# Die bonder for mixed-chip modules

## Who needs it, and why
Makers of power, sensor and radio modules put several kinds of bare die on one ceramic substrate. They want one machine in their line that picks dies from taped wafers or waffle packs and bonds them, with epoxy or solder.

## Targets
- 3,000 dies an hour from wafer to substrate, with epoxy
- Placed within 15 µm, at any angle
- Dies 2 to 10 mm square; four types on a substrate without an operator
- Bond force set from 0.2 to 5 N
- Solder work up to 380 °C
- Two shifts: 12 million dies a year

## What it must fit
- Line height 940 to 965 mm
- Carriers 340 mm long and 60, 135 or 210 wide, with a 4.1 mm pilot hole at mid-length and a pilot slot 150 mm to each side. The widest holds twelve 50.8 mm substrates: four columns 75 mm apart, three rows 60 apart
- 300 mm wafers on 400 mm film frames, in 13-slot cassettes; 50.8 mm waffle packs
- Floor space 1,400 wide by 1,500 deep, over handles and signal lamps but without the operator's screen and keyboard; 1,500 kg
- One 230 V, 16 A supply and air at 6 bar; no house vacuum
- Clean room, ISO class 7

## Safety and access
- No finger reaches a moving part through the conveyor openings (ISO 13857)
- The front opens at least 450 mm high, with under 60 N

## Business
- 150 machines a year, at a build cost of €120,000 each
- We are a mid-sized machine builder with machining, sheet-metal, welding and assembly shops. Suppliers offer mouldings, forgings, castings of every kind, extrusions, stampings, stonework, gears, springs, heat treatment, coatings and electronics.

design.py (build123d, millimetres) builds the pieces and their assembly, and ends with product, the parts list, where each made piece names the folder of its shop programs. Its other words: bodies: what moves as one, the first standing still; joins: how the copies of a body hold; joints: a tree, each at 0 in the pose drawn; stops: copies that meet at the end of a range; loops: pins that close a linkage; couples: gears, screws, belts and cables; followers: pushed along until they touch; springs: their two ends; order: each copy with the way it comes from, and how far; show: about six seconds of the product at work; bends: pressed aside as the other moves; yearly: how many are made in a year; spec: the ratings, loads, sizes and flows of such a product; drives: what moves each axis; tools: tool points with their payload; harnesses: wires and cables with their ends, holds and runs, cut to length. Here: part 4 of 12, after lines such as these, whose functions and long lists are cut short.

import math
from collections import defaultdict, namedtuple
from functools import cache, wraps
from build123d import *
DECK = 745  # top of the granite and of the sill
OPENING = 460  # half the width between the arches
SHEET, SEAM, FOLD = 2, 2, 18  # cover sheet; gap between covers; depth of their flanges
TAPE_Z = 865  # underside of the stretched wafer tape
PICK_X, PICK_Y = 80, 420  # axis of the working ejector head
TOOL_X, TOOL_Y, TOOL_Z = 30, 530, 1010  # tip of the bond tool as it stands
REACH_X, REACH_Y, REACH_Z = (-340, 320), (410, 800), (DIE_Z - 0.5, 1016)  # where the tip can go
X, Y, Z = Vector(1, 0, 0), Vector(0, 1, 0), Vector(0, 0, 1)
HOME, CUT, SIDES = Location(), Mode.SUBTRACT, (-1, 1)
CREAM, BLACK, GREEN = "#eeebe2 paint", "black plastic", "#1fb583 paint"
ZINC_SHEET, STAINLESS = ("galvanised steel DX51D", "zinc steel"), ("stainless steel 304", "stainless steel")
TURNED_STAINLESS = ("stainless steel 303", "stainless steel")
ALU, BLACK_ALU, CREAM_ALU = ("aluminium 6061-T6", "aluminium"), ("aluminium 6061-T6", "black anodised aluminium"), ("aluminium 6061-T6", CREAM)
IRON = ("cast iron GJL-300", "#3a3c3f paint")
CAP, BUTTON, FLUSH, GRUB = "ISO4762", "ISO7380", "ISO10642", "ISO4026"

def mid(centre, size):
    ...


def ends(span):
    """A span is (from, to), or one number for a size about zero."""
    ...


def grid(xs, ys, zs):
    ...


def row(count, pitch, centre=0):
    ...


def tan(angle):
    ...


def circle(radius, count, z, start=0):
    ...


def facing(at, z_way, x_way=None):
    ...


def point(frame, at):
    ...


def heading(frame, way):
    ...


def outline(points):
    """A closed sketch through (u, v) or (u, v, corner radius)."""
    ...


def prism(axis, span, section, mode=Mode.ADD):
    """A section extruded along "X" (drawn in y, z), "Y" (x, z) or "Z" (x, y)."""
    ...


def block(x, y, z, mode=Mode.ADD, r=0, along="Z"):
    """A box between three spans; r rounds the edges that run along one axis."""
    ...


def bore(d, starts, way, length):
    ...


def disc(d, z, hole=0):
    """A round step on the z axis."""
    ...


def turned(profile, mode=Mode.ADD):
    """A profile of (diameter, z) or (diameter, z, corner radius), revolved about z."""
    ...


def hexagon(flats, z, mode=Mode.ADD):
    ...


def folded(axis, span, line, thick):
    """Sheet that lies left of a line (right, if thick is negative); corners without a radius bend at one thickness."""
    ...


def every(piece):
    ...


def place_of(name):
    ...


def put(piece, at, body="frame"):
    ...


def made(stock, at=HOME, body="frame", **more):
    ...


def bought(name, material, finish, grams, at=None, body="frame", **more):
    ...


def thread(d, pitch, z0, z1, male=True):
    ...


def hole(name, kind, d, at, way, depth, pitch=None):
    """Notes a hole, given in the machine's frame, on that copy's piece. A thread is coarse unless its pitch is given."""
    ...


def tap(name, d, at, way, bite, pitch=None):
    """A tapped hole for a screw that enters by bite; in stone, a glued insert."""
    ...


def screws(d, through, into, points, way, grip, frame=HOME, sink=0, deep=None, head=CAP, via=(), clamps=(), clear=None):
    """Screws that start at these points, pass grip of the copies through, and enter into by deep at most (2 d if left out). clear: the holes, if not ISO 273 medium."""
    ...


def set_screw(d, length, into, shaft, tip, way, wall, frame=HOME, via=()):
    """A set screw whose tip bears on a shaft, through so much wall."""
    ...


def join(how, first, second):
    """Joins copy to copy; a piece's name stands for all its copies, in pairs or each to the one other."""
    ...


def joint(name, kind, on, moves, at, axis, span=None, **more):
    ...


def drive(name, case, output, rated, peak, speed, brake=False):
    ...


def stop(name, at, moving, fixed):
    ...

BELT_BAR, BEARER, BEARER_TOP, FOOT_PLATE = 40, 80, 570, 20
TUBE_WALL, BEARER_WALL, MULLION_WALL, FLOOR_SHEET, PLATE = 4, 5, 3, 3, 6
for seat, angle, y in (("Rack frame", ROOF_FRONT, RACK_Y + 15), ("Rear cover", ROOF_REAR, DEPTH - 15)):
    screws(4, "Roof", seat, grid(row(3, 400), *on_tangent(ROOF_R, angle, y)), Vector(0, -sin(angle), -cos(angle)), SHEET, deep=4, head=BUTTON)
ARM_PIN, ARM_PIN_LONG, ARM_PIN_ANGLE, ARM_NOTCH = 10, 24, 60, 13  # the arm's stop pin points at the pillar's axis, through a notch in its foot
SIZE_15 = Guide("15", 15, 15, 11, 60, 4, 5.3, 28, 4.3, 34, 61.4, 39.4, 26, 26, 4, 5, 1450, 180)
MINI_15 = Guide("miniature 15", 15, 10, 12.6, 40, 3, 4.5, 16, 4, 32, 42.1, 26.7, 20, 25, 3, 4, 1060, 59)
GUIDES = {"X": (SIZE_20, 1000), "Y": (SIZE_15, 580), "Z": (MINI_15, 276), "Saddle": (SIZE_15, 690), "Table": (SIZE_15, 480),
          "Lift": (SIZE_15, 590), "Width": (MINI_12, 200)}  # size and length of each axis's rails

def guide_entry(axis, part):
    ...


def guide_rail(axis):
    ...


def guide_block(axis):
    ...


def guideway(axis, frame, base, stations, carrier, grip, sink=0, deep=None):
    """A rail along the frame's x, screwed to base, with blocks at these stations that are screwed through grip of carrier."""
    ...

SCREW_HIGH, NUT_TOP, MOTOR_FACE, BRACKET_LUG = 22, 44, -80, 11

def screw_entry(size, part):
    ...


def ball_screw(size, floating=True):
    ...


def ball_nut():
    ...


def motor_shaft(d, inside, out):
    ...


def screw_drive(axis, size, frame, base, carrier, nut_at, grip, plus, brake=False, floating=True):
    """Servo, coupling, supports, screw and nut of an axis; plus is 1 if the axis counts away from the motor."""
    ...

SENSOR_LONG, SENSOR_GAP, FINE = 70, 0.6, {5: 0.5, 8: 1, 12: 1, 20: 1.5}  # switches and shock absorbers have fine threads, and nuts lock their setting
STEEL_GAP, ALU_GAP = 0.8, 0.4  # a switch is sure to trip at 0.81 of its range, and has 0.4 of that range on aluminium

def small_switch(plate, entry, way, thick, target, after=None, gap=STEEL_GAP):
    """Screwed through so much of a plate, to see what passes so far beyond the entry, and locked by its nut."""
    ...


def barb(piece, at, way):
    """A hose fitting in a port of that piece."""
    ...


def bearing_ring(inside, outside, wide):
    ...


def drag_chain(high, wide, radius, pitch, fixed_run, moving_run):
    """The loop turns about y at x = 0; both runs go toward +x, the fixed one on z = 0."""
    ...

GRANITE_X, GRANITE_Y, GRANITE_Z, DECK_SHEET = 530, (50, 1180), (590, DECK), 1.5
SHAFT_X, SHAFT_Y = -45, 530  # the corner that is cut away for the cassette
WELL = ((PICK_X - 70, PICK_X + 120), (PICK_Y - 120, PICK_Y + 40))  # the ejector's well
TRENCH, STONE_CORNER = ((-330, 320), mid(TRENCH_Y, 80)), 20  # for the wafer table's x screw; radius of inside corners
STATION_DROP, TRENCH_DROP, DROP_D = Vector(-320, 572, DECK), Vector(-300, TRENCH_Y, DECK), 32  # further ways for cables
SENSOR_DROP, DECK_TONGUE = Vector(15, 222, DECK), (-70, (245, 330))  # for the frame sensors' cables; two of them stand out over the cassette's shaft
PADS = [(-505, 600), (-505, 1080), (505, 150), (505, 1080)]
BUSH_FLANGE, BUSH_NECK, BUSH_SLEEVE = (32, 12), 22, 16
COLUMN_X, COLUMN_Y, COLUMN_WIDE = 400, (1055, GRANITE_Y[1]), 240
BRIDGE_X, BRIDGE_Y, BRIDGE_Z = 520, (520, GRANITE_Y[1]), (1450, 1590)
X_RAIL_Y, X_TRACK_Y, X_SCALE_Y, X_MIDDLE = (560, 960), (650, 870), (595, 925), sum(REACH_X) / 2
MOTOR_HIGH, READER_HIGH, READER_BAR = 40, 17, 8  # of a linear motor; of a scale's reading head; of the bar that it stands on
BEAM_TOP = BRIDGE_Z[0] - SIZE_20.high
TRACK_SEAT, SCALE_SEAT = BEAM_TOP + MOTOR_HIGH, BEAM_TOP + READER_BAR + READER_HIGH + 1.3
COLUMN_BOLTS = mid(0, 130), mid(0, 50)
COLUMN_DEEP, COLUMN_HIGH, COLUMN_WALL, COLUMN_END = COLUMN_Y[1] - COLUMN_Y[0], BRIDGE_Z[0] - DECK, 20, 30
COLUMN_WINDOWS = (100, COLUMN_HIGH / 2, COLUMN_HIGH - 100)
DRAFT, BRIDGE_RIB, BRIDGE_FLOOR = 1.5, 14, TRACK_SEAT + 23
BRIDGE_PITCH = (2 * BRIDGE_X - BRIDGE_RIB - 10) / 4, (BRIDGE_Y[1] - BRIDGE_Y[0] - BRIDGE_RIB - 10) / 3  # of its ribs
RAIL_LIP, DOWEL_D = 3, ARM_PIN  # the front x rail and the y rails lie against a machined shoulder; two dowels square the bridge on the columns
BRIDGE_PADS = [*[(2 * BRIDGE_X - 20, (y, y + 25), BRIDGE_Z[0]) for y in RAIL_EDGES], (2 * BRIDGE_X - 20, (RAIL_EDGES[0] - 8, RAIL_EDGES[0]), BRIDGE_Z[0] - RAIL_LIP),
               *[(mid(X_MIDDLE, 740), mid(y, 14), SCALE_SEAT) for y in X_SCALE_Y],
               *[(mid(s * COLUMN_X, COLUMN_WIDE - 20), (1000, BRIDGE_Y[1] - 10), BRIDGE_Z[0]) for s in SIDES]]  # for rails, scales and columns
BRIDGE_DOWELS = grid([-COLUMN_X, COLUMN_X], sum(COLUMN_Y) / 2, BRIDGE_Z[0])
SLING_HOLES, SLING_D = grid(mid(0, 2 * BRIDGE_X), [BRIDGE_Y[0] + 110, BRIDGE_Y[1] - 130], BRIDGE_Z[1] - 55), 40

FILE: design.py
@made(STAINLESS, (0, 0, DECK))
def make_deck_sheet():
    with BuildPart() as p:
        block((SHAFT_X, OPENING - 4), (GRANITE_Y[0], SHAFT_Y), (0, DECK_SHEET), r=4)
        block(*WELL, (0, DECK_SHEET), CUT, r=STONE_CORNER)
        block((DECK_TONGUE[0], 0), DECK_TONGUE[1], (0, DECK_SHEET), r=4)
        bore(DROP_D + 8, SENSOR_DROP - Z * DECK, Z, DECK_SHEET)
    return p.part


def drafted(plane, section, depth, mode=Mode.ADD, floor=0):
    """A section drawn from the parting with the moulder's draft; floor rounds the far edges."""
    with BuildPart() as form:
        extrude(outline(section).moved(Location(plane)), amount=depth, dir=plane.z_dir, taper=DRAFT)
        if floor:
            fillet(form.faces().sort_by(Axis(plane.origin, plane.z_dir))[-1].edges(), floor)
    add(form.part, mode=mode)


def oblong(u, v, r=0):
    (u0, u1), (v0, v1) = ends(u), ends(v)
    return [(u0, v0, r), (u1, v0, r), (u1, v1, r), (u0, v1, r)]


def column_core(prints=0):
    """The room in a column, and its three windows, which carry the core and later take the slings."""
    with BuildPart() as p:
        block(COLUMN_WIDE - 2 * COLUMN_WALL, COLUMN_DEEP - 2 * COLUMN_WALL, (COLUMN_END, COLUMN_HIGH - COLUMN_END))
        fillet(p.edges(), 5)
        for z in COLUMN_WINDOWS:
            drafted(Plane.XZ.reverse(), oblong(160, mid(-z, 110), 25), COLUMN_DEEP / 2 + 1 + prints)
    return p.part


def column_body(stock=0):
    """Parted in the middle of its depth; foot, head and front are machined."""
    with BuildPart() as p:
        half = [(COLUMN_WIDE / 2 - abs(y) * tan(DRAFT), y, *r) for y, *r in ((-COLUMN_DEEP / 2 - stock,), (0,), (COLUMN_DEEP / 2, 8))]
        prism("Z", (-stock, COLUMN_HIGH + stock), half + [(-q[0], *q[1:]) for q in half[::-1]])
    return p.part


@made(IRON, grid([-COLUMN_X, COLUMN_X], sum(COLUMN_Y) / 2, DECK))
def make_column():
    with BuildPart() as p:
        add(column_body())
        add(column_core(), mode=CUT)
        bore(DOWEL_D, Z * COLUMN_HIGH, -Z, COLUMN_END)
    return p.part


def bridge_body(stock=0):
    """Parted at its underside, with twelve open cells above; underside and front are machined."""
    (front, back), top, foot = BRIDGE_Y, BRIDGE_Z[1], TRACK_SEAT - stock
    flare = stock * tan(DRAFT)
    with BuildPart() as p:
        drafted(Plane.XY.offset(foot), oblong(2 * (BRIDGE_X + flare), (front - 4 - stock, back + flare)), top - foot)
        prism("X", 3 * BRIDGE_X, [(back + 7, top - 44), (back + 7, top), (back - 70, top)], CUT)
        for x in row(4, BRIDGE_PITCH[0]):
            for y in row(3, BRIDGE_PITCH[1], (front + back) / 2):
                cell = oblong(mid(x, (2 * BRIDGE_X - 5 * BRIDGE_RIB - 10) / 4), mid(-y, (back - front - 4 * BRIDGE_RIB - 10) / 3), 16)
                drafted(Plane.XY.offset(top).reverse(), cell, top - BRIDGE_FLOOR, CUT, floor=6)
    return p.part


@made(IRON)
def make_bridge():
    with BuildPart() as p:
        add(bridge_body())
        split(bisect_by=Plane.XZ.offset(-BRIDGE_Y[0]), keep=Keep.BOTTOM)
        for x, y, z in BRIDGE_PADS:
            block(x, y, (z, TRACK_SEAT))
        bore(DOWEL_D, BRIDGE_DOWELS, Z, BRIDGE_FLOOR - BRIDGE_Z[0])
        for at in SLING_HOLES:
            bore(SLING_D, at, X * -math.copysign(1, at[0]), 2 * BRIDGE_RIB)
    return p.part


for n, (x, y) in enumerate(PADS, 1):
    bearer, grip = f"Bearer-{1 + (x > 0)}", GRANITE_Z[0] - BEARER_TOP + BEARER_WALL + BUSH_FLANGE[1]
    hole(bearer, "clear", BUSH_FLANGE[0] + 2, (x, y, BEARER_TOP - BEARER), Z, BEARER_WALL)  # the bush passes the lower wall and bears on the upper
    hole(bearer, "clear", BUSH_NECK, (x, y, BEARER_TOP), -Z, BEARER_WALL)
    screws(12, f"Isolation bush-{n}", "Granite base", [(x, y, GRANITE_Z[0] - grip)], Z, grip, via=[Z * -BEARER], clamps=[bearer, f"Isolation pad-{n}"])
join("glue", "Deck sheet", "Granite base")
for column, at in zip(every("Column"), BRIDGE_DOWELS):
    join("press", put("Dowel pin", Vector(at) - Z * ARM_PIN_LONG / 2), column)
    screws(12, column, "Granite base", grid(*COLUMN_BOLTS, COLUMN_END), -Z, COLUMN_END, place_of(column), deep=25, via=[Z * 32, Y * 120])
    screws(12, "Bridge", column, grid(*COLUMN_BOLTS, BRIDGE_FLOOR - DECK), -Z, BRIDGE_FLOOR - BRIDGE_Z[0], place_of(column), sink=2)

# ================================================================ gantry: a beam that runs in x, a carriage under it that runs in y
GANTRY, HEAD = Pos(TOOL_X, 0, 0), Pos(TOOL_X, TOOL_Y, 0)
BEAM_Y, WEB_X, WEB, WEB_FOOT = (380, 1040), 70, 24, 1330
BEAM_HALF, CEILING, X_BLOCK_X = WEB_X + WEB / 2, BEAM_TOP - 20, 108
CARRIAGE_Z, CARRIAGE_Y = (WEB_FOOT - SIZE_15.high - 16, WEB_FOOT - SIZE_15.high), (15, 185)  # y from the tool
Y_BLOCK_Y, Y_COIL_Y, Y_RAIL_MIDDLE, Y_SCALE_Z = (48, 152), 163, 705, 1340
RISER_Y, Y_READER_Y, READER_SCREWS, BAR_SCREWS = (125, 152), 105, 26, 98  # a key reaches the bars' screws from below, between track and webs
X_TRACK_LONG, Y_TRACK_LONG, TRACK_PITCH = 864, 576, 96  # between two pairs of screws a coil's 950 N bows the track by 0.05 at most
TRACK_HOLE = 5.8  # ISO 273 coarse for M5, since a track's end screws stand so far apart
X_DAMPER_Y, X_DAMPING, Y_DAMPING, DAMPER_NUT, OVERRUN = 730, 16, 10, 6, 2  # strokes of the shock absorbers; travel past the soft limit before they are met
Chain = namedtuple("Chain", "high wide radius pitch")
X_CHAIN, Y_CHAIN, CHAIN_SPARE = Chain(35, 54, 63, 46), Chain(26, 41, 55, 33), 40  # so much of each run is still straight at the end of the travel
CHAIN_BRACKET, BRACKET_LONG, BRACKET_PLAY = 4, 28, 0.1  # a chain's moving end stands so far off its back
X_RELIEF, Y_RELIEF = 12, 26  # the cables are tied so far behind a chain's moving end
DRAG_CHAIN = "clean-room drag chain with steel end bracket, {} inside, bend radius {}, for {} of travel"
X_CHAIN_NAME, Y_CHAIN_NAME = DRAG_CHAIN.format("31 x 43", X_CHAIN.radius, 660), DRAG_CHAIN.format("22 x 30", Y_CHAIN.radius, 390)
Y_CHAIN_X, X_CHAIN_Y, X_CHAIN_Z, X_CHAIN_END, Y_CHAIN_END = 115, 1022, 1100, 135, 90  # the moving ends, from the tool
X_CHAIN_ENDS, Y_CHAIN_ENDS = (X_MIDDLE + X_CHAIN_END, TOOL_X + X_CHAIN_END), (sum(REACH_Y) / 2 + Y_CHAIN_END, TOOL_Y + Y_CHAIN_END)  # fixed and moving
X_CHAIN_LOOP, Y_CHAIN_LOOP = (sum(both) / 2 - (b - a) / 4 - CHAIN_SPARE for both, (a, b) in ((X_CHAIN_ENDS, REACH_X), (Y_CHAIN_ENDS, REACH_Y)))
CHAIN_LEDGE, HANGER_FOOT, CABLE_RISE = Y_CHAIN_X + 22, X_CHAIN_Z + 2 * X_CHAIN.radius + X_CHAIN.high + CHAIN_BRACKET, 215  # the cables rise from the x chain so far from the beam's middle
HEAD_CABLE_Y, COIL_LEAD = 172, (-18, 180)  # the head's cables pass under the carriage, behind the gussets
SHOE_TOP = CEILING - 2 * Y_CHAIN.radius - Y_CHAIN.high - CHAIN_BRACKET
LINEAR_MOTOR = "iron-core linear motor with covered magnet track {} long, 210 N, peak 450 N, 2.3 A"
OPTICAL_SCALE = "optical tape scale and reading head, 720 or 440 long, 0.1 micron, 5 V"


def magnet_track(length):
    with BuildPart() as p:
        block(length, 80, (0, 4.5))
        block(length, 60, (4.5, 8.2))
    return p.part


def motor_coil():
    with BuildPart() as p:
        block(146, 77, (8.7, MOTOR_HIGH), r=2)
    return p.part


def scale_tape(length):
    with BuildPart() as p:
        block(length, 8, (0, 0.5))
    return p.part


@guide_entry("X", "rail")
def make_x_rail():
    return guide_rail("X")


@guide_entry("X", "block")
def make_x_block():
    return guide_block("X")


@guide_entry("Y", "rail")
def make_y_rail():
    return guide_rail("Y")


@guide_entry("Y", "block")
def make_guide_block():
    return guide_block("Y")


@bought(LINEAR_MOTOR.format(X_TRACK_LONG), "steel and NdFeB magnet", "nickel", 3515, [facing((X_MIDDLE, y, TRACK_SEAT), -Z, X) for y in X_TRACK_Y])
def make_x_track():
    return magnet_track(X_TRACK_LONG)


@bought(LINEAR_MOTOR.format(X_TRACK_LONG), "steel, copper and epoxy", "black paint", 1500, [facing((TOOL_X, y, TRACK_SEAT), -Z, X) for y in X_TRACK_Y], "beam")
def make_x_coil():
    return motor_coil()


@bought(LINEAR_MOTOR.format(Y_TRACK_LONG), "steel and NdFeB magnet", "nickel", 2343, GANTRY * facing((0, BEAM_Y[1] - Y_TRACK_LONG / 2, CEILING), -Z, Y), "beam")
def make_y_track():
    return magnet_track(Y_TRACK_LONG)


@bought(LINEAR_MOTOR.format(Y_TRACK_LONG), "steel, copper and epoxy", "black paint", 1500, HEAD * facing((0, Y_COIL_Y, CEILING), -Z, Y), "carriage")
def make_y_coil():
    return motor_coil()


@bought(OPTICAL_SCALE, "steel", "brass", 15, [facing((X_MIDDLE, y, SCALE_SEAT), -Z, X) for y in X_SCALE_Y])
def make_x_scale():
    return scale_tape(720)


@bought(OPTICAL_SCALE, "aluminium", "dark grey paint", 20, [*[facing((TOOL_X, y, SCALE_SEAT), -Z, X) for y in X_SCALE_Y], HEAD * facing((WEB / 2 - WEB_X, Y_READER_Y, Y_SCALE_Z), X, Y)],
        ["beam", "beam", "carriage"])
def make_reading_head():
    with BuildPart() as p:
        block(36, 14, (1.3, 1.3 + READER_HIGH))
    return p.part


@bought(OPTICAL_SCALE, "steel", "brass", 9, GANTRY * facing((WEB / 2 - WEB_X, sum(REACH_Y) / 2 + Y_READER_Y, Y_SCALE_Z), X, Y), "beam")
def make_y_scale():
    return scale_tape(440)


@made(ALU, GANTRY, "beam")
def make_beam_plate():
    def ear(y):
        return [(BEAM_HALF, y - 50, 10), (X_BLOCK_X + 32, y - 24, 4), (X_BLOCK_X + 32, y + 24, 4), (BEAM_HALF, y + 34, 10)]
    front, rear = map(ear, X_RAIL_Y)
    ledge = [(BEAM_HALF, Y_CHAIN_ENDS[0] - CHAIN_SPARE, 10), (X_BLOCK_X + 32, Y_CHAIN_ENDS[0] - CHAIN_SPARE, 4)]  # carries the y chain and its cables
    left, right = ([(BEAM_HALF, BEAM_Y[0]), *front, *rest, (BEAM_HALF, BEAM_Y[1])] for rest in (rear, ledge + rear[2:]))
    with BuildPart() as p:
        prism("Z", (CEILING, BEAM_TOP), right + [(-q[0], *q[1:]) for q in left[::-1]])
    return p.part


@made(ALU, [GANTRY * Pos(s * WEB_X, 0, 0) for s in SIDES], "beam")
def make_beam_web():
    front, back = mid(Y_RAIL_MIDDLE, GUIDES["Y"][1])
    with BuildPart() as p:
        block(WEB, BEAM_Y, (WEB_FOOT, CEILING))
        prism("X", (-WEB / 2, -SIZE_15.rail_wide / 2), [(front, WEB_FOOT), (front + 15, WEB_FOOT - RAIL_LIP), (back - 15, WEB_FOOT - RAIL_LIP), (back, WEB_FOOT)])
    return p.part


@made(ALU, HEAD, "carriage")
def make_carriage():
    front, back = CARRIAGE_Y
    with BuildPart() as p:
        prism("Z", CARRIAGE_Z, [(-90, front, 4), (90, front, 4), (90, back, 4), (25, back), (25, HEAD_CABLE_Y - 16, 7), (-45, HEAD_CABLE_Y - 16, 7), (-45, back), (-90, back, 4)])
        block(56, (0, 87), CARRIAGE_Z, CUT, r=7)  # the z motor stands in it, and comes out to the front
    return p.part


RISER_HALF = WEB_X - WEB / 2 - READER_HIGH - 1.3


@made(ALU, HEAD, "carriage")
def make_coil_riser():
    top, (front, back) = CEILING - MOTOR_HIGH, RISER_Y
    with BuildPart() as p:
        prism("X", 2 * RISER_HALF, [(front, CARRIAGE_Z[1]), (back, CARRIAGE_Z[1]), (back, top - 12), (Y_COIL_Y + 60, top - 12), (Y_COIL_Y + 60, top),
                                    (Y_COIL_Y - 60, top), (Y_COIL_Y - 60, top - 12), (front, top - 12)])
        block(26, RISER_Y, (CARRIAGE_Z[1] + 18, top - 14), CUT, r=9, along="Y")  # for the z motor's cables
        block((-2 * RISER_HALF, COIL_LEAD[0] + 5), mid(COIL_LEAD[1], 10), (top - 12, top), CUT, r=4.5)  # for the coil's
    return p.part


@made(ALU, grid(TOOL_X, X_SCALE_Y, BEAM_TOP), "beam")
def make_reader_bar():
    """The reading head is set to its signal in the play of the bar's screws, and slides out sideways on it"""
    with BuildPart() as p:
        block(BAR_SCREWS + 12, 15, (0, READER_BAR))
    return p.part


@made(ALU, HEAD * Pos(-RISER_HALF, RISER_Y[0], Y_SCALE_Z), "carriage")
def make_reader_angle():
    """Its screws are reached from the front, past the z motor, and it comes out that way with its reading head"""
    tip, foot = Y_READER_Y - RISER_Y[0] - 18, CARRIAGE_Z[1] + 1 - Y_SCALE_Z
    with BuildPart() as p:
        prism("X", (0, 10), [(0, foot), (0, 6), (tip, 6), (tip, -6), (-12, -6, 4.5), (-12, foot)])
    return p.part


X_DAMPERS = [facing((x + s * (edge + OVERRUN + X_DAMPING + DAMPER_NUT), X_DAMPER_Y, CEILING + 10), X * -s, Z) for s, x, edge in zip(SIDES, REACH_X, (BEAM_HALF, X_BLOCK_X + 32))]
Y_DAMPERS = [HEAD * facing((-WEB_X, edge, sum(CARRIAGE_Z) / 2), Y * s, X) for s, edge in zip(SIDES, CARRIAGE_Y)]
END_STOPS = [GANTRY * facing((-WEB_X, y + edge + s * (OVERRUN + Y_DAMPING + DAMPER_NUT), WEB_FOOT - 40), Y * -s, Z) for s, y, edge in zip(SIDES, REACH_Y, CARRIAGE_Y)]
DAMPER_BLOCK = (-16, TRACK_SEAT - CEILING - 10)


@made(ALU, X_DAMPERS)
def make_damper_block():
    """In line with the gantry's centre of mass."""
    with BuildPart() as p:
        block(DAMPER_BLOCK, 60, (-40, 0))
    return p.part


@made(ALU, END_STOPS, "beam")
def make_end_stop():
    with BuildPart() as p:
        block((-10, 40), 32, (-20, 0))
    return p.part


def shock_absorber(d, length, stroke, flats):
    with BuildPart() as p:
        disc(d, (-length, 0))
        hexagon(flats, (0, DAMPER_NUT))
        disc(0.3 * d, (DAMPER_NUT, DAMPER_NUT + stroke))
    return p.part


@bought("hydraulic shock absorber M20 x 1.5 with stop nut, stroke 16, 45 J", "steel", "blackened steel", 150, X_DAMPERS, threads=[thread(20, FINE[20], 0, -70)])
def make_x_damper():
    return shock_absorber(20, 70, X_DAMPING, 24)


@bought("hydraulic shock absorber M12 x 1 with stop nut, stroke 10, 16 J", "steel", "blackened steel", 35, Y_DAMPERS, "carriage", threads=[thread(12, FINE[12], 0, -44)])
def make_y_damper():
    return shock_absorber(12, 44, Y_DAMPING, 14)


def chain_end(size, relief):
    """The bracket that the last link is pinned in, with the tongue that the cables are tied to; its seat lies on z = 0."""
    with BuildPart() as p:
        block((-BRACKET_LONG, 0), size.wide + 3, (-CHAIN_BRACKET - size.high + 6, 0))
        block((-BRACKET_LONG, 0), size.wide + 2 * BRACKET_PLAY, (-2 * size.high, BRACKET_PLAY - CHAIN_BRACKET), CUT)
        block((0, relief + 6), size.wide / 2, (-CHAIN_BRACKET, -CHAIN_BRACKET / 2))
    return p.part


@bought(Y_CHAIN_NAME, "PA6 glass filled", BLACK, 230, GANTRY * facing((Y_CHAIN_X, Y_CHAIN_LOOP, CEILING), -Z, Y), "beam")
def make_y_chain():
    return drag_chain(*Y_CHAIN, *[y - Y_CHAIN_LOOP for y in Y_CHAIN_ENDS])


@bought(Y_CHAIN_NAME, "steel", "zinc steel", 50, GANTRY * facing((Y_CHAIN_X, Y_CHAIN_ENDS[1], SHOE_TOP), -Z, Y), "carriage")
def make_y_chain_end():
    return chain_end(Y_CHAIN, Y_RELIEF)


@bought(X_CHAIN_NAME, "PA6 glass filled", BLACK, 420, (X_CHAIN_LOOP, X_CHAIN_Y, X_CHAIN_Z))
def make_x_chain():
    return drag_chain(*X_CHAIN, *[x - X_CHAIN_LOOP for x in X_CHAIN_ENDS])


@bought(X_CHAIN_NAME, "steel", "zinc steel", 66, (X_CHAIN_ENDS[1], X_CHAIN_Y, HANGER_FOOT), "beam")
def make_x_chain_end():
    return chain_end(X_CHAIN, X_RELIEF)


@made(STAINLESS, (0, COLUMN_Y[0], X_CHAIN_Z))
def make_chain_tray():
    with BuildPart() as p:
        folded("X", 650, [(0, -50), (0, 0), (-64, 0), (-64, 16)], SHEET)
    return p.part


@made(STAINLESS, GANTRY * Pos(0, BEAM_Y[1], 0), "beam")
def make_chain_hanger():
    with BuildPart() as p:
        folded("X", (WEB_X - WEB / 2, X_CHAIN_END + 22), [(3, CEILING - 4), (3, HANGER_FOOT), (-44, HANGER_FOOT)], -3)
        block((X_CHAIN_END, CABLE_RISE + 20), (0, 3), (HANGER_FOOT + 30, HANGER_FOOT + 76), r=5, along="Y")
    return p.part


@made(STAINLESS, HEAD, "carriage")
def make_chain_shoe():
    with BuildPart() as p:
        folded("Y", (Y_CHAIN_END - 22, Y_CHAIN_END + 40), [(68, CARRIAGE_Z[0]), (91, CARRIAGE_Z[0]), (91, SHOE_TOP), (CHAIN_LEDGE, SHOE_TOP)], -SHEET)
    return p.part


for n, side in enumerate(SIDES):
    guideway("X", facing((X_MIDDLE, X_RAIL_Y[n], BRIDGE_Z[0]), -Z, X), "Bridge", mid(TOOL_X - X_MIDDLE, 2 * X_BLOCK_X), "Beam plate", BEAM_TOP - CEILING, sink=5.5, deep=11)
    guideway("Y", GANTRY * facing((side * WEB_X, Y_RAIL_MIDDLE, WEB_FOOT), -Z, Y), f"Beam web-{n + 1}", [TOOL_Y + y - Y_RAIL_MIDDLE for y in Y_BLOCK_Y], "Carriage", 16, sink=4.5)
    screws(6, "Beam plate", f"Beam web-{n + 1}", grid(side * WEB_X, row(4, 200, sum(BEAM_Y) / 2), BEAM_TOP), -Z, BEAM_TOP - CEILING, GANTRY, sink=6.5, deep=22)
    screws(5, "Beam plate", f"X coil-{n + 1}", grid(mid(0, 100), mid(X_TRACK_Y[n], 50), CEILING), Z, BEAM_TOP - CEILING, GANTRY, sink=5.5, deep=7)
    screws(3, f"Reading head-{n + 1}", f"Reader bar-{n + 1}", grid(mid(0, READER_SCREWS), 0, 1.3), Z, READER_HIGH, place_of(f"Reading head-{n + 1}"), sink=6)
    screws(4, "Beam plate", f"Reader bar-{n + 1}", grid(mid(0, BAR_SCREWS), X_SCALE_Y[n], CEILING), Z, BEAM_TOP - CEILING, GANTRY, sink=6.5, deep=7)
for name, length, seat in (("X track-1", X_TRACK_LONG, "Bridge"), ("X track-2", X_TRACK_LONG, "Bridge"), ("Y track-1", Y_TRACK_LONG, "Beam plate")):
    screws(5, name, seat, grid(row(length // TRACK_PITCH, TRACK_PITCH), mid(0, 71), 4.5), -Z, 4.5, place_of(name), deep=12, head=BUTTON, clear=TRACK_HOLE)
screws(5, "Coil riser", "Y coil", grid(mid(0, 50), mid(Y_COIL_Y, 100), CEILING - MOTOR_HIGH - 12), Z, 12, HEAD, deep=8)
screws(6, "Carriage", "Coil riser", grid(mid(0, 40), 138, CARRIAGE_Z[0]), Z, 16, HEAD, sink=6.5)
screws(3, "Reading head-3", "Reader angle", grid(mid(0, READER_SCREWS), 0, 1.3), Z, READER_HIGH, place_of("Reading head-3"), sink=6)
screws(4, "Reader angle", "Coil riser", grid(5, -12, [-16, -30]), Y, 12, place_of("Reader angle"))
for name in every("End stop"):
    screws(5, name, "Beam web", grid(-10, mid(0, 14), -7), X, 50, place_of(name))
for name, at in zip(every("Damper block"), X_DAMPERS):
    screws(8, name, "Bridge", grid(DAMPER_BLOCK[0], mid(0, 40), -12), X, DAMPER_BLOCK[1] - DAMPER_BLOCK[0], at, sink=30)
    tap(name, 20, at.position, heading(at, -Z), 40, FINE[20])
for at in Y_DAMPERS:
    tap("Carriage", 12, at.position, heading(at, -Z), 44, FINE[12])
screws(4, "Y chain", "Beam plate", grid(Y_CHAIN_ENDS[0] - Y_CHAIN_LOOP - 15, mid(0, 20), 2), -Z, 2, place_of("Y chain"), head=BUTTON)
screws(4, "X chain", "Chain tray", grid(X_CHAIN_ENDS[0] - X_CHAIN_LOOP - 15, mid(0, 28), 2), -Z, 2, place_of("X chain"), deep=4, head=BUTTON)
for name, holder, thick in (("X chain end", "Chain hanger", 3), ("Y chain end", "Chain shoe", SHEET)):
    screws(4, holder, name, grid(-BRACKET_LONG / 2, mid(0, 12), thick), -Z, thick, place_of(name), deep=CHAIN_BRACKET, head=BUTTON)
for side, column in zip(SIDES, every("Column")):
    screws(5, "Chain tray", column, grid(side * 305, COLUMN_Y[0] - SHEET, [X_CHAIN_Z - 20, X_CHAIN_Z - 40]), Y, SHEET)
screws(5, "Chain hanger", "Beam web-2", grid(WEB_X, BEAM_Y[1] + 3, [WEB_FOOT + 22, CEILING - 12]), -Y, 3, GANTRY)
screws(4, "Chain shoe", "Carriage", grid(75, mid(Y_CHAIN_END + 9, 42), CARRIAGE_Z[0] - SHEET), Z, SHEET, HEAD)
join("glue", "X scale", "Bridge")
join("glue", "Y scale", "Beam web-1")
joint("x axis", "slide", "frame", "beam", (TOOL_X, sum(X_RAIL_Y) / 2, BEAM_TOP), X, [x - TOOL_X for x in REACH_X])
joint("y axis", "slide", "beam", "carriage", (TOOL_X, TOOL_Y + sum(CARRIAGE_Y) / 2, WEB_FOOT), Y, [y - TOOL_Y for y in REACH_Y])
drive("x axis", "X track", "X coil", 420, 900, 1500)  # both motors
drive("y axis", "Y track", "Y coil", 210, 450, 1500)

# ================================================================ z axis and substrate camera; x and y from the tool
Z_FACE, Z_BACK, Z_HALF, Z_RAIL_X, Z_SHOULDER = 85, 100, 63, 47, 1191
Z_NUT = Z_SHOULDER - 31 - (REACH_Z[1] - TOOL_Z)
Z_RAIL_MIDDLE, SLIDE_FACE = CARRIAGE_Z[0] - 2 - GUIDES["Z"][1] / 2, Z_FACE - NUT_TOP - 8
Z_BLOCK_Z = (Z_NUT + 25, Z_NUT + 85)
Z_FOOT, SLIDE_SHOULDER, Z_OVERRUN = 1005, Z_BLOCK_Z[0] - 18, 1.5
EYE, LENS_SEAT = Vector(95, 25, 1060), 30.04  # front of the substrate camera's lens; bore for a lens


@guide_entry("Z", "rail")
def make_z_rail():
    return guide_rail("Z")


@guide_entry("Z", "block")
def make_z_block():
    return guide_block("Z")


@screw_entry("Z", "screw")
def make_z_screw():
    return ball_screw("Z", floating=False)


@screw_entry("Z", "nut")
def make_z_nut():
    return ball_nut()


@made(BLACK_ALU, HEAD, "carriage")
def make_z_plate():
    with BuildPart() as p:
        block(2 * Z_HALF, (Z_FACE, Z_BACK), (Z_FOOT, CARRIAGE_Z[0]))
    return p.part


@made(BLACK_ALU, [HEAD * Pos(s * (Z_HALF - 6), Z_BACK, CARRIAGE_Z[0]) for s in SIDES], "carriage")
def make_z_gusset():
    with BuildPart() as p:
        prism("X", 12, [(0, 0), (54, 0), (54, -60, 10), (16, -190, 4), (0, -190)])
    return p.part


@made(BLACK_ALU, HEAD, "carriage")
def make_z_stop():
    """The slide's shoulders land on its two lugs while nut and blocks are still whole on screw and rails"""
    front, top = Z_FACE - 28, SLIDE_SHOULDER + REACH_Z[0] - TOOL_Z - Z_OVERRUN
    half = [(Z_HALF, Z_BACK), (Z_HALF, front), (Z_RAIL_X - 7, front), (Z_RAIL_X - 7, Z_FACE, 6.5)]
    with BuildPart() as p:
        prism("Z", (Z_FOOT - 8, top), half + [(-q[0], *q[1:]) for q in half[::-1]])
        block(2 * Z_HALF, (Z_FACE - MINI_15.high - 1, Z_BACK), (Z_FOOT, top), CUT)
    return p.part

@made(ALU, HEAD, "z slide")
def make_z_slide():
    with BuildPart() as p:
        low, shoulder, top = TOOL_Z + 90, SLIDE_SHOULDER, Z_BLOCK_Z[1] + 18
        half = [(30, low), (30, shoulder - 25, 8), (Z_HALF + 2, shoulder), (Z_HALF + 2, top)]
        prism("Y", (SLIDE_FACE, Z_FACE - NUT_TOP), half + [(-q[0], *q[1:]) for q in half[::-1]])
        for side in SIDES:
            block((side * 31, side * (Z_HALF + 2)), (SLIDE_FACE, Z_FACE - MINI_15.high), (shoulder, top))
    return p.part


@made(ALU, HEAD, "carriage")
def make_camera_arm():
    z = (EYE.Z + 40, EYE.Z + 76)
    with BuildPart() as p:
        prism("Z", z, [(Z_HALF, Z_BACK), (Z_HALF, Z_FACE - 5), (EYE.X - 22, Z_FACE - 12, 7), (EYE.X - 22, EYE.Y - 23, 8), (EYE.X + 22, EYE.Y - 23, 8),
                       (EYE.X + 22, EYE.Y + 22, 8), (Z_HALF + 20, Z_FACE - 10, 7), (Z_HALF + 20, Z_BACK)])
        bore(LENS_SEAT, (EYE.X, EYE.Y, z[0]), Z, 36)
    return p.part


for side, gusset in zip(SIDES, every("Z gusset")):
    guideway("Z", HEAD * facing((side * Z_RAIL_X, Z_FACE, Z_RAIL_MIDDLE), -Y, Z), "Z plate", [z - Z_RAIL_MIDDLE for z in Z_BLOCK_Z], "Z slide", Z_FACE - MINI_15.high - SLIDE_FACE, sink=9.5)
    screws(5, "Carriage", gusset, [(0, 14, 16)], -Z, 16, place_of(gusset), sink=5.5)
    screws(4, "Z plate", gusset, grid(0, Z_FACE - Z_BACK, [-40, -182]), Y, Z_BACK - Z_FACE, place_of(gusset), sink=4.5, deep=10)
screws(6, "Carriage", "Z plate", grid([-48, 0, 48], Z_FACE + 8, CARRIAGE_Z[1]), -Z, 16, HEAD, sink=6.5)
screws(4, "Z stop", "Z plate", grid(mid(0, 2 * Z_HALF - 12), Z_FACE + 6, Z_FOOT - 8), Z, 8, HEAD, sink=4.2)
screw_drive("z axis", "Z", HEAD * facing((0, Z_FACE, Z_SHOULDER), -Y, -Z), "Z plate", "Z slide", Z_SHOULDER - Z_NUT, 8, -1, brake=True, floating=False)
screws(5, "Camera arm", "Z plate", grid(Z_HALF + 20, (Z_FACE + Z_BACK) / 2, [EYE.Z + 55, EYE.Z + 69]), -X, 20, HEAD, sink=10.5, deep=11)
HEAD_CAMERA, HEAD_LIGHT = put("Camera", HEAD * Pos(EYE), "carriage"), put("Ring light", HEAD * Pos(EYE - Z * 7), "carriage")
Z_HOME = small_switch("Z plate", point(HEAD, (18, Z_BACK, Z_NUT + 10)), -Y, Z_BACK - Z_FACE, Z_BACK - Z_FACE + 5, gap=ALU_GAP)  # sees the nut block
set_screw(4, 8, "Camera arm", HEAD_CAMERA, EYE + (0, -15, 58), Y, 8, HEAD)
AT_PICK = {"x axis": PICK_X - TOOL_X, "y axis": PICK_Y - TOOL_Y}  # the whole stroke is used over the wafer only
joint("z axis", "slide", "carriage", "z slide", point(HEAD, (0, Z_FACE, sum(Z_BLOCK_Z) / 2)), Z, [z - TOOL_Z for z in REACH_Z], after=AT_PICK)

# ================================================================ bond head: theta spindle, flexures and voice coil; z from the tool's tip
TIP = Pos(TOOL_X, TOOL_Y, TOOL_Z)
THETA_Z, THETA_BEARINGS, SLIP_Z, SPINDLE_TOP = (94, 158), (108, 131), (89, 105), 146.5  # the spindle's housing; undersides of its bearings; the slip ring
SPINDLE_D, BEARING_WIDE, PRESS, FEED_Z = 12, 5, 0.005, 122  # vacuum enters the spindle at FEED_Z, between two gap seals
FLEXURE_Z, LEAF, LEAF_HALF, HEAD_WIDE, PILLAR = (30, 70), 0.2, 26, 36, 7
BAR_X, YOKE_Z, COIL_FOOT, FLOAT = LEAF_HALF - PILLAR / 2, (77, 83), 42, 0.5  # the tool floats so far each way, between two stops
MAGNET_D, MAGNET_Z, POLE_FOOT, COIL_D, COIL_GAP, COIL_AMPS = 25, (50, 65), 44, 30.8, 0.4, 0.58  # the coil gives 12 N an ampere
HOLDER_SPIGOT, BONDED = 6, 0.03  # the tool holder's spigot; play of a seat that retaining compound fills
THETA_SEATS = 21 + 0.02, 21 - PRESS  # the lower bearing is pressed on to the spindle first, and slides into its seat with retaining compound
THETA_MOTOR = "direct-drive brushed DC servo motor 40 x 55 with encoder and index, 24 V, 0.1 N m"
SLIP_RING, SLIP_LEAD, HUB_SCREWS, SPINDLE_PORT, HOLDER_PORT = "through-bore slip ring 15 x 35, 6 gold ways, 24 V 2 A", 100, (143.5, 152), 86, 31
NUT_Z, NUT_PITCH, NUT_RELIEF, SPINDLE_END = (136, 140), 0.5, (11.2, (135.5, 136.5)), 10  # the thread for the hub; its relief; the hub's seat
ENCODER_Z = 39.5  # middle of the force encoder and of its scale
TOOL_THROAT, TOOL_COLLAR, TOOL_FLANGE, TOOL_TAPER, TOOL_CUP = 5, 9.5, (12, 15), [(7, 15), (5, 23)], (6, 0.5)


@made(ALU, TIP, "z slide")
def make_theta_housing():
    (foot, top), (lower, upper), seal = THETA_Z, THETA_BEARINGS, SPINDLE_D + 0.05
    with BuildPart() as p:
        prism("Z", THETA_Z, [(-24, SLIDE_FACE), (-24, -24, 5), (24, -24, 5), (24, SLIDE_FACE)])
        for d, z in ((35.05, SLIP_Z[1]), (THETA_SEATS[0], lower + BEARING_WIDE), (18, lower + BEARING_WIDE + 1), (seal, top)):
            bore(d, Z * foot, Z, z - foot)
        for d, z in ((24, upper + BEARING_WIDE), (THETA_SEATS[1], upper), (18, upper - 1)):
            bore(d, Z * top, -Z, top - z)
        bore(6, grid(0, 0, HUB_SCREWS), -Y, 24)  # reach the hub's set screws
        bore(2.5, Z * FEED_Z, -X, 24)
        block((-24, 0), 7, (foot, SLIP_LEAD + 3), CUT)  # for the slip ring's lead
    return p.part


@bought("BEARING 6801", "bearing steel", "ground steel", 4, [TIP * Pos(0, 0, z) for z in THETA_BEARINGS], "z slide")
def make_theta_outer_ring():
    return bearing_ring(15.4, 21, 5)


@bought("BEARING 6801", "bearing steel", "ground steel", 2, [TIP * Pos(0, 0, z) for z in THETA_BEARINGS], "theta")
def make_theta_inner_ring():
    return bearing_ring(12, 14.9, 5)


@made(TURNED_STAINLESS, TIP, "theta", threads=[thread(SPINDLE_D, NUT_PITCH, NUT_RELIEF[1][1], NUT_Z[1])])
def make_theta_spindle():
    """Hollow from the ring groove down to the port in its flange; the yoke shuts the bore."""
    (lower, upper), foot, seat = THETA_BEARINGS, YOKE_Z[1], SPINDLE_D + PRESS
    neck, (low, high) = NUT_RELIEF
    with BuildPart() as p:
        turned([(4, foot), (32, foot), (32, SLIP_Z[0]), (15 - BONDED, SLIP_Z[0]), (15 - BONDED, SLIP_Z[1]), (14.5, SLIP_Z[1] + 1), (14.5, lower), (seat, lower),
                (seat, FEED_Z - 1.5), (10, FEED_Z - 1.5), (10, FEED_Z + 1.5), (seat, FEED_Z + 1.5), (seat, low), (neck, low), (neck, high), (SPINDLE_D, high), (SPINDLE_D, NUT_Z[1]),
                (SPINDLE_END, NUT_Z[1]), (SPINDLE_END, SPINDLE_TOP - 1), (SPINDLE_END - 1, SPINDLE_TOP), (0, SPINDLE_TOP), (0, FEED_Z + 2), (4, FEED_Z + 2)])
        bore(2.5, grid(0, 0, [FEED_Z, SPINDLE_PORT]), -Y, 16)
    return p.part


@bought(SLIP_RING, "aluminium", "black anodised aluminium", 16, TIP, "z slide")
def make_slip_ring_stator():
    with BuildPart() as p:
        disc(35, (THETA_Z[0], SLIP_Z[1]), hole=20.1)
    return p.part


@bought(SLIP_RING, "brass and epoxy", "brass", 8, TIP, "theta")
def make_slip_ring_rotor():
    with BuildPart() as p:
        disc(20, SLIP_Z, hole=15)
    return p.part


@made(TURNED_STAINLESS, TIP, "theta")
def make_theta_hub():
    """Couples the motor, and is the bearings' nut: it draws them back to back to 30 N, as the starting torque shows it, and its set screw locks it"""
    foot, top, step, seat = NUT_Z[0], THETA_Z[1] - 2, SPINDLE_TOP + 1.5, SPINDLE_END + 0.03
    with BuildPart() as p:
        turned([(seat, foot), (14.5, foot), (14.5, foot + 1), (21, foot + 1), (21, top), (6, top), (6, step), (seat, step)])
    return p.part


@bought(THETA_MOTOR, "aluminium and steel", "aluminium", 240, TIP * facing((0, 0, THETA_Z[1]), -Z, X), "z slide")
def make_theta_motor_case():
    with BuildPart() as p:
        block(46, 46, (-5, 0), r=4)
        turned([(0, -62), (34, -62), (34, -55), (40, -55), (40, -5), (0, -5)])
        bore(6.05, (0, 0, 0), -Z, 30)
    return p.part


@bought(THETA_MOTOR, "steel", "steel", 9, TIP * facing((0, 0, THETA_Z[1]), -Z, X), "theta")
def make_theta_motor_shaft():
    return motor_shaft(6, 30, 10)


@made(BLACK_ALU, TIP, "theta")
def make_head_yoke():
    with BuildPart() as p:
        block((-17, LEAF_HALF), HEAD_WIDE, YOKE_Z)
        block(mid(BAR_X, PILLAR), HEAD_WIDE, (FLEXURE_Z[1] + LEAF, YOKE_Z[0]))
    return p.part


@made(BLACK_ALU, TIP, "theta")
def make_head_support():
    ledge = COIL_FOOT - 6 - FLOAT
    with BuildPart() as p:
        block(mid(BAR_X, PILLAR), HEAD_WIDE, FLEXURE_Z)
        block((13, BAR_X), 20, (ledge - 4, ledge))  # the body's lower stop
        block((18.5, LEAF_HALF), 12, mid(ENCODER_Z, 11), CUT, r=2, along="X")  # the encoder looks through it
    return p.part


@made(ALU, TIP, "collet")
def make_head_body():
    with BuildPart() as p:
        block(mid(-BAR_X, PILLAR), HEAD_WIDE, FLEXURE_Z)
        block((-LEAF_HALF, 17), 22, (COIL_FOOT - 6, COIL_FOOT))
        block(mid(-BAR_X, PILLAR), 20, (COIL_FOOT + 3, FLEXURE_Z[1] - 4), CUT, r=3.5, along="X")
        bore(HOLDER_SPIGOT, (0, 0, COIL_FOOT), -Z, 6)
    return p.part


@made(("beryllium copper", "copper"), [TIP * Pos(0, 0, z) for z in (FLEXURE_Z[0] - LEAF, FLEXURE_Z[1])], "theta", flexible=True)
def make_flexure():
    with BuildPart() as p:
        block(2 * LEAF_HALF, HEAD_WIDE, (0, LEAF))
        block(2 * (LEAF_HALF - PILLAR), HEAD_WIDE - 6, (0, LEAF), CUT, r=2)
    return p.part


@made(STAINLESS, [TIP * Pos(x, 0, z) for x, z in ((BAR_X, FLEXURE_Z[0] - LEAF - 2), (-BAR_X, FLEXURE_Z[0] - LEAF - 2), (-BAR_X, FLEXURE_Z[1] + LEAF))], ["theta", "collet", "collet"])
def make_flexure_bar():
    with BuildPart() as p:
        block(PILLAR, HEAD_WIDE, (0, 2))
    return p.part


@made(("free-cutting steel 11SMnPb30", "nickel"), TIP, "theta")
def make_magnet_cup():
    """Its neck passes through the upper flexure."""
    shoulder, room = FLEXURE_Z[1] - 1.5, COIL_D + 2 * COIL_GAP
    with BuildPart() as p:
        turned([(0, YOKE_Z[0]), (28, YOKE_Z[0]), (28, shoulder), (36, shoulder), (36, POLE_FOOT), (room, POLE_FOOT), (room, MAGNET_Z[1]), (0, MAGNET_Z[1])])
    return p.part


@bought("MAGNET 25x15", "NdFeB magnet", "nickel", 55, TIP * Pos(0, 0, MAGNET_Z[0]), "theta")
def make_coil_magnet():
    with BuildPart() as p:
        disc(MAGNET_D, (0, MAGNET_Z[1] - MAGNET_Z[0]))
    return p.part


@made(("free-cutting steel 11SMnPb30", "nickel"), TIP * Pos(0, 0, POLE_FOOT), "theta")
def make_pole_piece():
    with BuildPart() as p:
        disc(MAGNET_D, (0, MAGNET_Z[0] - POLE_FOOT))
    return p.part


@made(("copper winding", "copper"), TIP * Pos(0, 0, COIL_FOOT), "collet")
def make_voice_coil():
    """300 turns of 0.25 wire, 9.7 ohms."""
    with BuildPart() as p:
        disc(COIL_D, (0, 10), hole=MAGNET_D + 2 * COIL_GAP)
    return p.part


@bought("miniature optical encoder head, 1 micron, 5 V", "FR4", "#1d6b3a plastic", 3, TIP * facing((LEAF_HALF, 0, ENCODER_Z), X, Z), "theta")
def make_force_encoder():
    with BuildPart() as p:
        block((-9, 20), 16, (0, 2))
        block(10, 9, (-7, 0))
    return p.part


@bought("glass encoder scale 6 x 8, 20 micron lines", "glass", "chrome", 0.1, TIP * facing((17, 0, ENCODER_Z), X, Z), "collet")
def make_force_scale():
    with BuildPart() as p:
        block(6, 8, (0, 1))
    return p.part


@made(TURNED_STAINLESS, TIP, "collet")
def make_tool_holder():
    """The end of its spigot meets the pole piece, as the upper stop."""
    spigot, top = HOLDER_SPIGOT - BONDED, POLE_FOOT - FLOAT
    with BuildPart() as p:
        turned([(6.5, 17), (11, 17), (11, COIL_FOOT - 6), (spigot, COIL_FOOT - 6), (spigot, top), (0, top), (0, HOLDER_PORT + 2), (3, HOLDER_PORT + 2), (3, 24), (4.75, 24)])
        bore(2.5, Z * HOLDER_PORT, -Y, 6)  # vacuum port
    return p.part


@bought("ring magnet 11 x 7.2 x 2", "NdFeB magnet", "nickel", 0.8, TIP * Pos(0, 0, TOOL_FLANGE[1]), "collet")
def make_tool_magnet():
    return bearing_ring(7.2, 11, 2)


def pick_up_tool(*tip):
    """The shank that holder and fork take, on a tip that is drawn from its bore outward."""
    with BuildPart() as p:
        turned([*tip, (6, 6), (6, 8.5), (9, 8.5), (9, TOOL_COLLAR), (6, TOOL_COLLAR), (6, TOOL_FLANGE[0]), (12, TOOL_FLANGE[0]), (12, TOOL_FLANGE[1]), *TOOL_TAPER, (2, TOOL_TAPER[1][1])])
    return p.part


@made(("stainless steel 420", "ground steel"), TIP, "collet")
def make_bond_tool():
    """Its cup takes a 10 mm die with 2.4 N."""
    return pick_up_tool((2, TOOL_CUP[1]), TOOL_CUP, (TOOL_CUP[0], 0), (8, 0), (8, 6))


@made(("stainless steel 420", "ground steel"), [])
def make_fine_tool():
    """Its tip stays within the edges of a 2 mm die"""
    return pick_up_tool((2, TOOL_THROAT), (1, TOOL_THROAT), (1, 0), (1.8, 0))


screws(5, "Theta housing", "Z slide", grid(mid(0, 34), -24, [110, 128]), Y, SLIDE_FACE + 24, TIP, sink=4.5, deep=8)
screws(3, "Theta motor case", "Theta housing", grid(mid(0, 37), mid(0, 37), THETA_Z[1] + 5), -Z, 5, TIP)
for kind, d, depth in (("thread", SPINDLE_D, 5), ("core", SPINDLE_D - NUT_PITCH, 5.8)):
    hole("Theta hub", kind, d, point(TIP, Z * NUT_Z[0]), Z, depth, NUT_PITCH)
set_screw(3, 3, "Theta hub", "Theta spindle", (0, -SPINDLE_END / 2, HUB_SCREWS[0]), Y, 5.5, TIP)
set_screw(3, 3, "Theta hub", "Theta motor shaft", (0, -3, HUB_SCREWS[1]), Y, 7.5, TIP)
screws(3, "Theta spindle", "Head yoke", circle(13, 3, YOKE_Z[1] + 6, 60), -Z, 6, TIP, deep=5.5)
screws(3, "Head yoke", "Magnet cup", [(0, 0, YOKE_Z[1])], -Z, 6, TIP, sink=3.2, deep=5.5)
screws(2.5, ["Head yoke", "Flexure-2"], "Head support", grid(BAR_X, mid(0, 28), YOKE_Z[1]), -Z, YOKE_Z[1] - FLEXURE_Z[1], TIP, sink=7.5)
for bar, leaf, into, x, z, way in (("1", "1", "Head support", BAR_X, FLEXURE_Z[0], Z), ("2", "1", "Head body", -BAR_X, FLEXURE_Z[0], Z), ("3", "2", "Head body", -BAR_X, FLEXURE_Z[1], -Z)):
    screws(2.5, [f"Flexure bar-{bar}", f"Flexure-{leaf}"], into, grid(x, mid(0, 28), z - way.Z * (2 + LEAF)), way, 2 + LEAF, TIP)
screws(2.5, "Force encoder", "Head support", grid(LEAF_HALF + 2, mid(0, 9), ENCODER_Z + 15), -X, 2, TIP)
HEAD_BARBS = [barb(piece, point(TIP, at), way) for piece, at, way in (("Theta housing", (-24, 0, FEED_Z), X), ("Theta spindle", (0, -16, SPINDLE_PORT), Y), ("Tool holder", (0, -5.5, HOLDER_PORT), Y))]
for how, first, second in (("glue", "Slip ring rotor", "Theta spindle"), ("glue", "Slip ring stator", "Theta housing"), ("glue", "Force scale", "Head body"),
                           ("glue", "Theta outer ring-1", "Theta housing"), ("press", "Theta outer ring-2", "Theta housing"),
                           ("press", "Theta inner ring", "Theta spindle"), ("glue", "Coil magnet", "Magnet cup"),
                           ("glue", "Pole piece", "Coil magnet"), ("glue", "Voice coil", "Head body"), ("glue", "Tool holder", "Head body"),
                           ("glue", "Tool magnet", "Tool holder"), ("magnet", "Bond tool-1", "Tool magnet")):
    join(how, first, second)
joint("theta", "hinge", "z slide", "theta", point(TIP, Z * THETA_Z[0]), Z, (-180, 180))
joint("bond force", "slide", "theta", "collet", point(TIP, (0, HEAD_WIDE / 2 - 1.5, FLEXURE_Z[0] - LEAF / 2)), Z, (-FLOAT, FLOAT), flexes="Flexure-1")
stop("bond force", -FLOAT, "Head body", "Head support")
stop("bond force", FLOAT, "Tool holder", "Pole piece")
drive("theta", "Theta motor case", "Theta motor shaft", 0.1, 0.15, 720)
drive("bond force", "Magnet cup", "Voice coil", 7, 20, 50)

# ================================================================ wafer table; x and y from the wafer's centre
WAFER = Pos(PICK_X, PICK_Y, 0)
WAFER_TRAVEL = 148  # the nuts meet the screws' end blocks within 9 more, before a guide block reaches the end of its rail
SADDLE_RAIL_Y, SADDLE_BLOCK_X, TABLE_RAIL_X, TABLE_BLOCK_Y = (145, 315), 150, 200, (152, 248)
SADDLE_Z = (DECK + SIZE_15.high, DECK + SIZE_15.high + 12)
TABLE_Z, TABLE_HALF, TABLE_BACK = (SADDLE_Z[1] + NUT_TOP, SADDLE_Z[1] + NUT_TOP + 20), 220, 441
RING_D, RING_BORE, STRETCH, TAPE = 344, 334, 5, 0.1
FRAME_D, FRAME_FLATS, FRAME_BORE, FRAME_THICK = 400, 380, 350, 1.5  # film frame 300
FRAME_Z = TAPE_Z - STRETCH + TAPE
CLAMP_FACE, CLAMP_RODS = FRAME_Z + FRAME_THICK, (mid(0, 280), 204)
CLAMPS = {"front clamp": WAFER * Rot(Z=180), "rear clamp": WAFER}
CLAMP_CYLINDER, CLAMP_STROKE, CLAMP_THICK = "single-acting air cylinder 12 x 9, spring extended with 15 N, {}, 25 x 25 x 27", 9, 3
THROUGH_CYLINDER, END_CYLINDER = (CLAMP_CYLINDER.format(ports) for ports in ("two inlets to its one chamber", "one inlet"))
SEAT_LEDGE, SEAT_SLOT, SEAT_GAP, SEAT_HORN = CLAMP_FACE - 2.6, FRAME_FLATS + 1.5, FRAME_FLATS - 14, 232  # the frame slides in on two ledges
SEAT_RAMP, PEEP_AT, PEEP_D = (12, 2), (188, -50), 8  # the ledges' lead-in, long and deep; a frame covers this hole within 2 of the pins
FRAME_PIN, FRAME_NOTCHES, NOTCH_AT = 4, (86, -76.2), 176  # film frame 300: its notches meet two pins
CYLINDER_TOP, PORT_PITCH = TABLE_Z[1] - 7, 11
SADDLE_TAIL, SADDLE_WING, SADDLE_LUG = 600, 150, ((31, 39), (535, 551))  # the wing carries the clamps' hoses, the lug a home switch
TABLE_CHAIN, TABLE_CHAIN_END, TABLE_CHAIN_Y, GLIDE = Chain(19, 26, 48, 26), 30, 1010, 1.5  # lies on its side under the saddle; both ends, from the saddle's middle; the fixed run's back
TABLE_CHAIN_RUN, TABLE_CHAIN_NAME = WAFER_TRAVEL / 2 + CHAIN_SPARE, DRAG_CHAIN.format("15 x 15", TABLE_CHAIN.radius, 300)


@guide_entry("Saddle", "rail")
def make_saddle_rail():
    return guide_rail("Saddle")


@guide_entry("Table", "rail")
def make_table_rail():
    return guide_rail("Table")


@screw_entry("Wafer", "screw")
def make_wafer_screw():
    return ball_screw("Wafer")


@screw_entry("Wafer", "nut")
def make_ball_nut():
    return ball_nut()


@made(ALU, WAFER, "saddle")
def make_saddle():
    pads = (SADDLE_Z[1], TABLE_Z[0] - SIZE_15.high)
    with BuildPart() as p:
        prism("Z", SADDLE_Z, [(-TABLE_HALF, 122), (TABLE_HALF, 122), (TABLE_HALF, 338, 10), (SADDLE_WING, 338, 12), (SADDLE_WING, SADDLE_TAIL, 20),
                              (-36, SADDLE_TAIL, 5), (-60, 338, 20), (-TABLE_HALF, 338, 10)])
        for side in SIDES:
            block(mid(side * TABLE_RAIL_X, 40), (122, 272), pads)
        block(*SADDLE_LUG, pads)
    return p.part


@made(STAINLESS, (PICK_X + TABLE_CHAIN_END, TABLE_CHAIN_Y, DECK))
def make_glide_sheet():
    with BuildPart() as p:
        folded("X", (-255, 40), [(-125, 0), (GLIDE + 2, 0), (GLIDE + 2, 26)], GLIDE)
        block((40, 155), (-125, -6), (0, GLIDE))
    return p.part


@bought(TABLE_CHAIN_NAME, "PA6 glass filled", BLACK, 110, facing((PICK_X + TABLE_CHAIN_END - TABLE_CHAIN_RUN, TABLE_CHAIN_Y, DECK + GLIDE + TABLE_CHAIN.wide / 2), -Y, X))
def make_table_chain():
    with BuildPart() as p:
        add(drag_chain(*TABLE_CHAIN, TABLE_CHAIN_RUN, TABLE_CHAIN_RUN))
        block((TABLE_CHAIN_RUN - 28, TABLE_CHAIN_RUN), 20, (-2, 0))
    return p.part


@bought(TABLE_CHAIN_NAME, "steel", "zinc steel", 22, (PICK_X + TABLE_CHAIN_END, TABLE_CHAIN_Y - 2 * TABLE_CHAIN.radius - TABLE_CHAIN.high - BRACKET_PLAY, SADDLE_Z[0]), "saddle")
def make_table_chain_end():
    with BuildPart() as p:
        prism("X", (-BRACKET_LONG, 0), [(0, 0), (-12, 0), (-12, -5), (-2, -5), (-2, -22), (0, -22)])
    return p.part


@made(ALU, WAFER, "wafer table")
def make_wafer_table():
    with BuildPart() as p:
        block(2 * TABLE_HALF, (-TABLE_HALF - 2, TABLE_BACK), TABLE_Z, r=12)
        bore(RING_BORE, (0, 0, TABLE_Z[0]), Z, 20)
        bore(PEEP_D, (*PEEP_AT, TABLE_Z[0]), Z, 20)
        for side in SIDES:
            block((side * 30, side * 170), (245, 380), TABLE_Z, CUT, r=20)
            block(200, mid(side * (CLAMP_RODS[1] + PORT_PITCH / 2), 7), (TABLE_Z[0], TABLE_Z[0] + 5), CUT, r=3.4)  # a hose joins each pair of cylinders
            for x in CLAMP_RODS[0]:
                block(mid(x, 28), mid(side * CLAMP_RODS[1], 28), (TABLE_Z[0], CYLINDER_TOP), CUT, r=4)
                bore(6.5, (x, side * CLAMP_RODS[1], CYLINDER_TOP), Z, TABLE_Z[1] - CYLINDER_TOP)
    return p.part
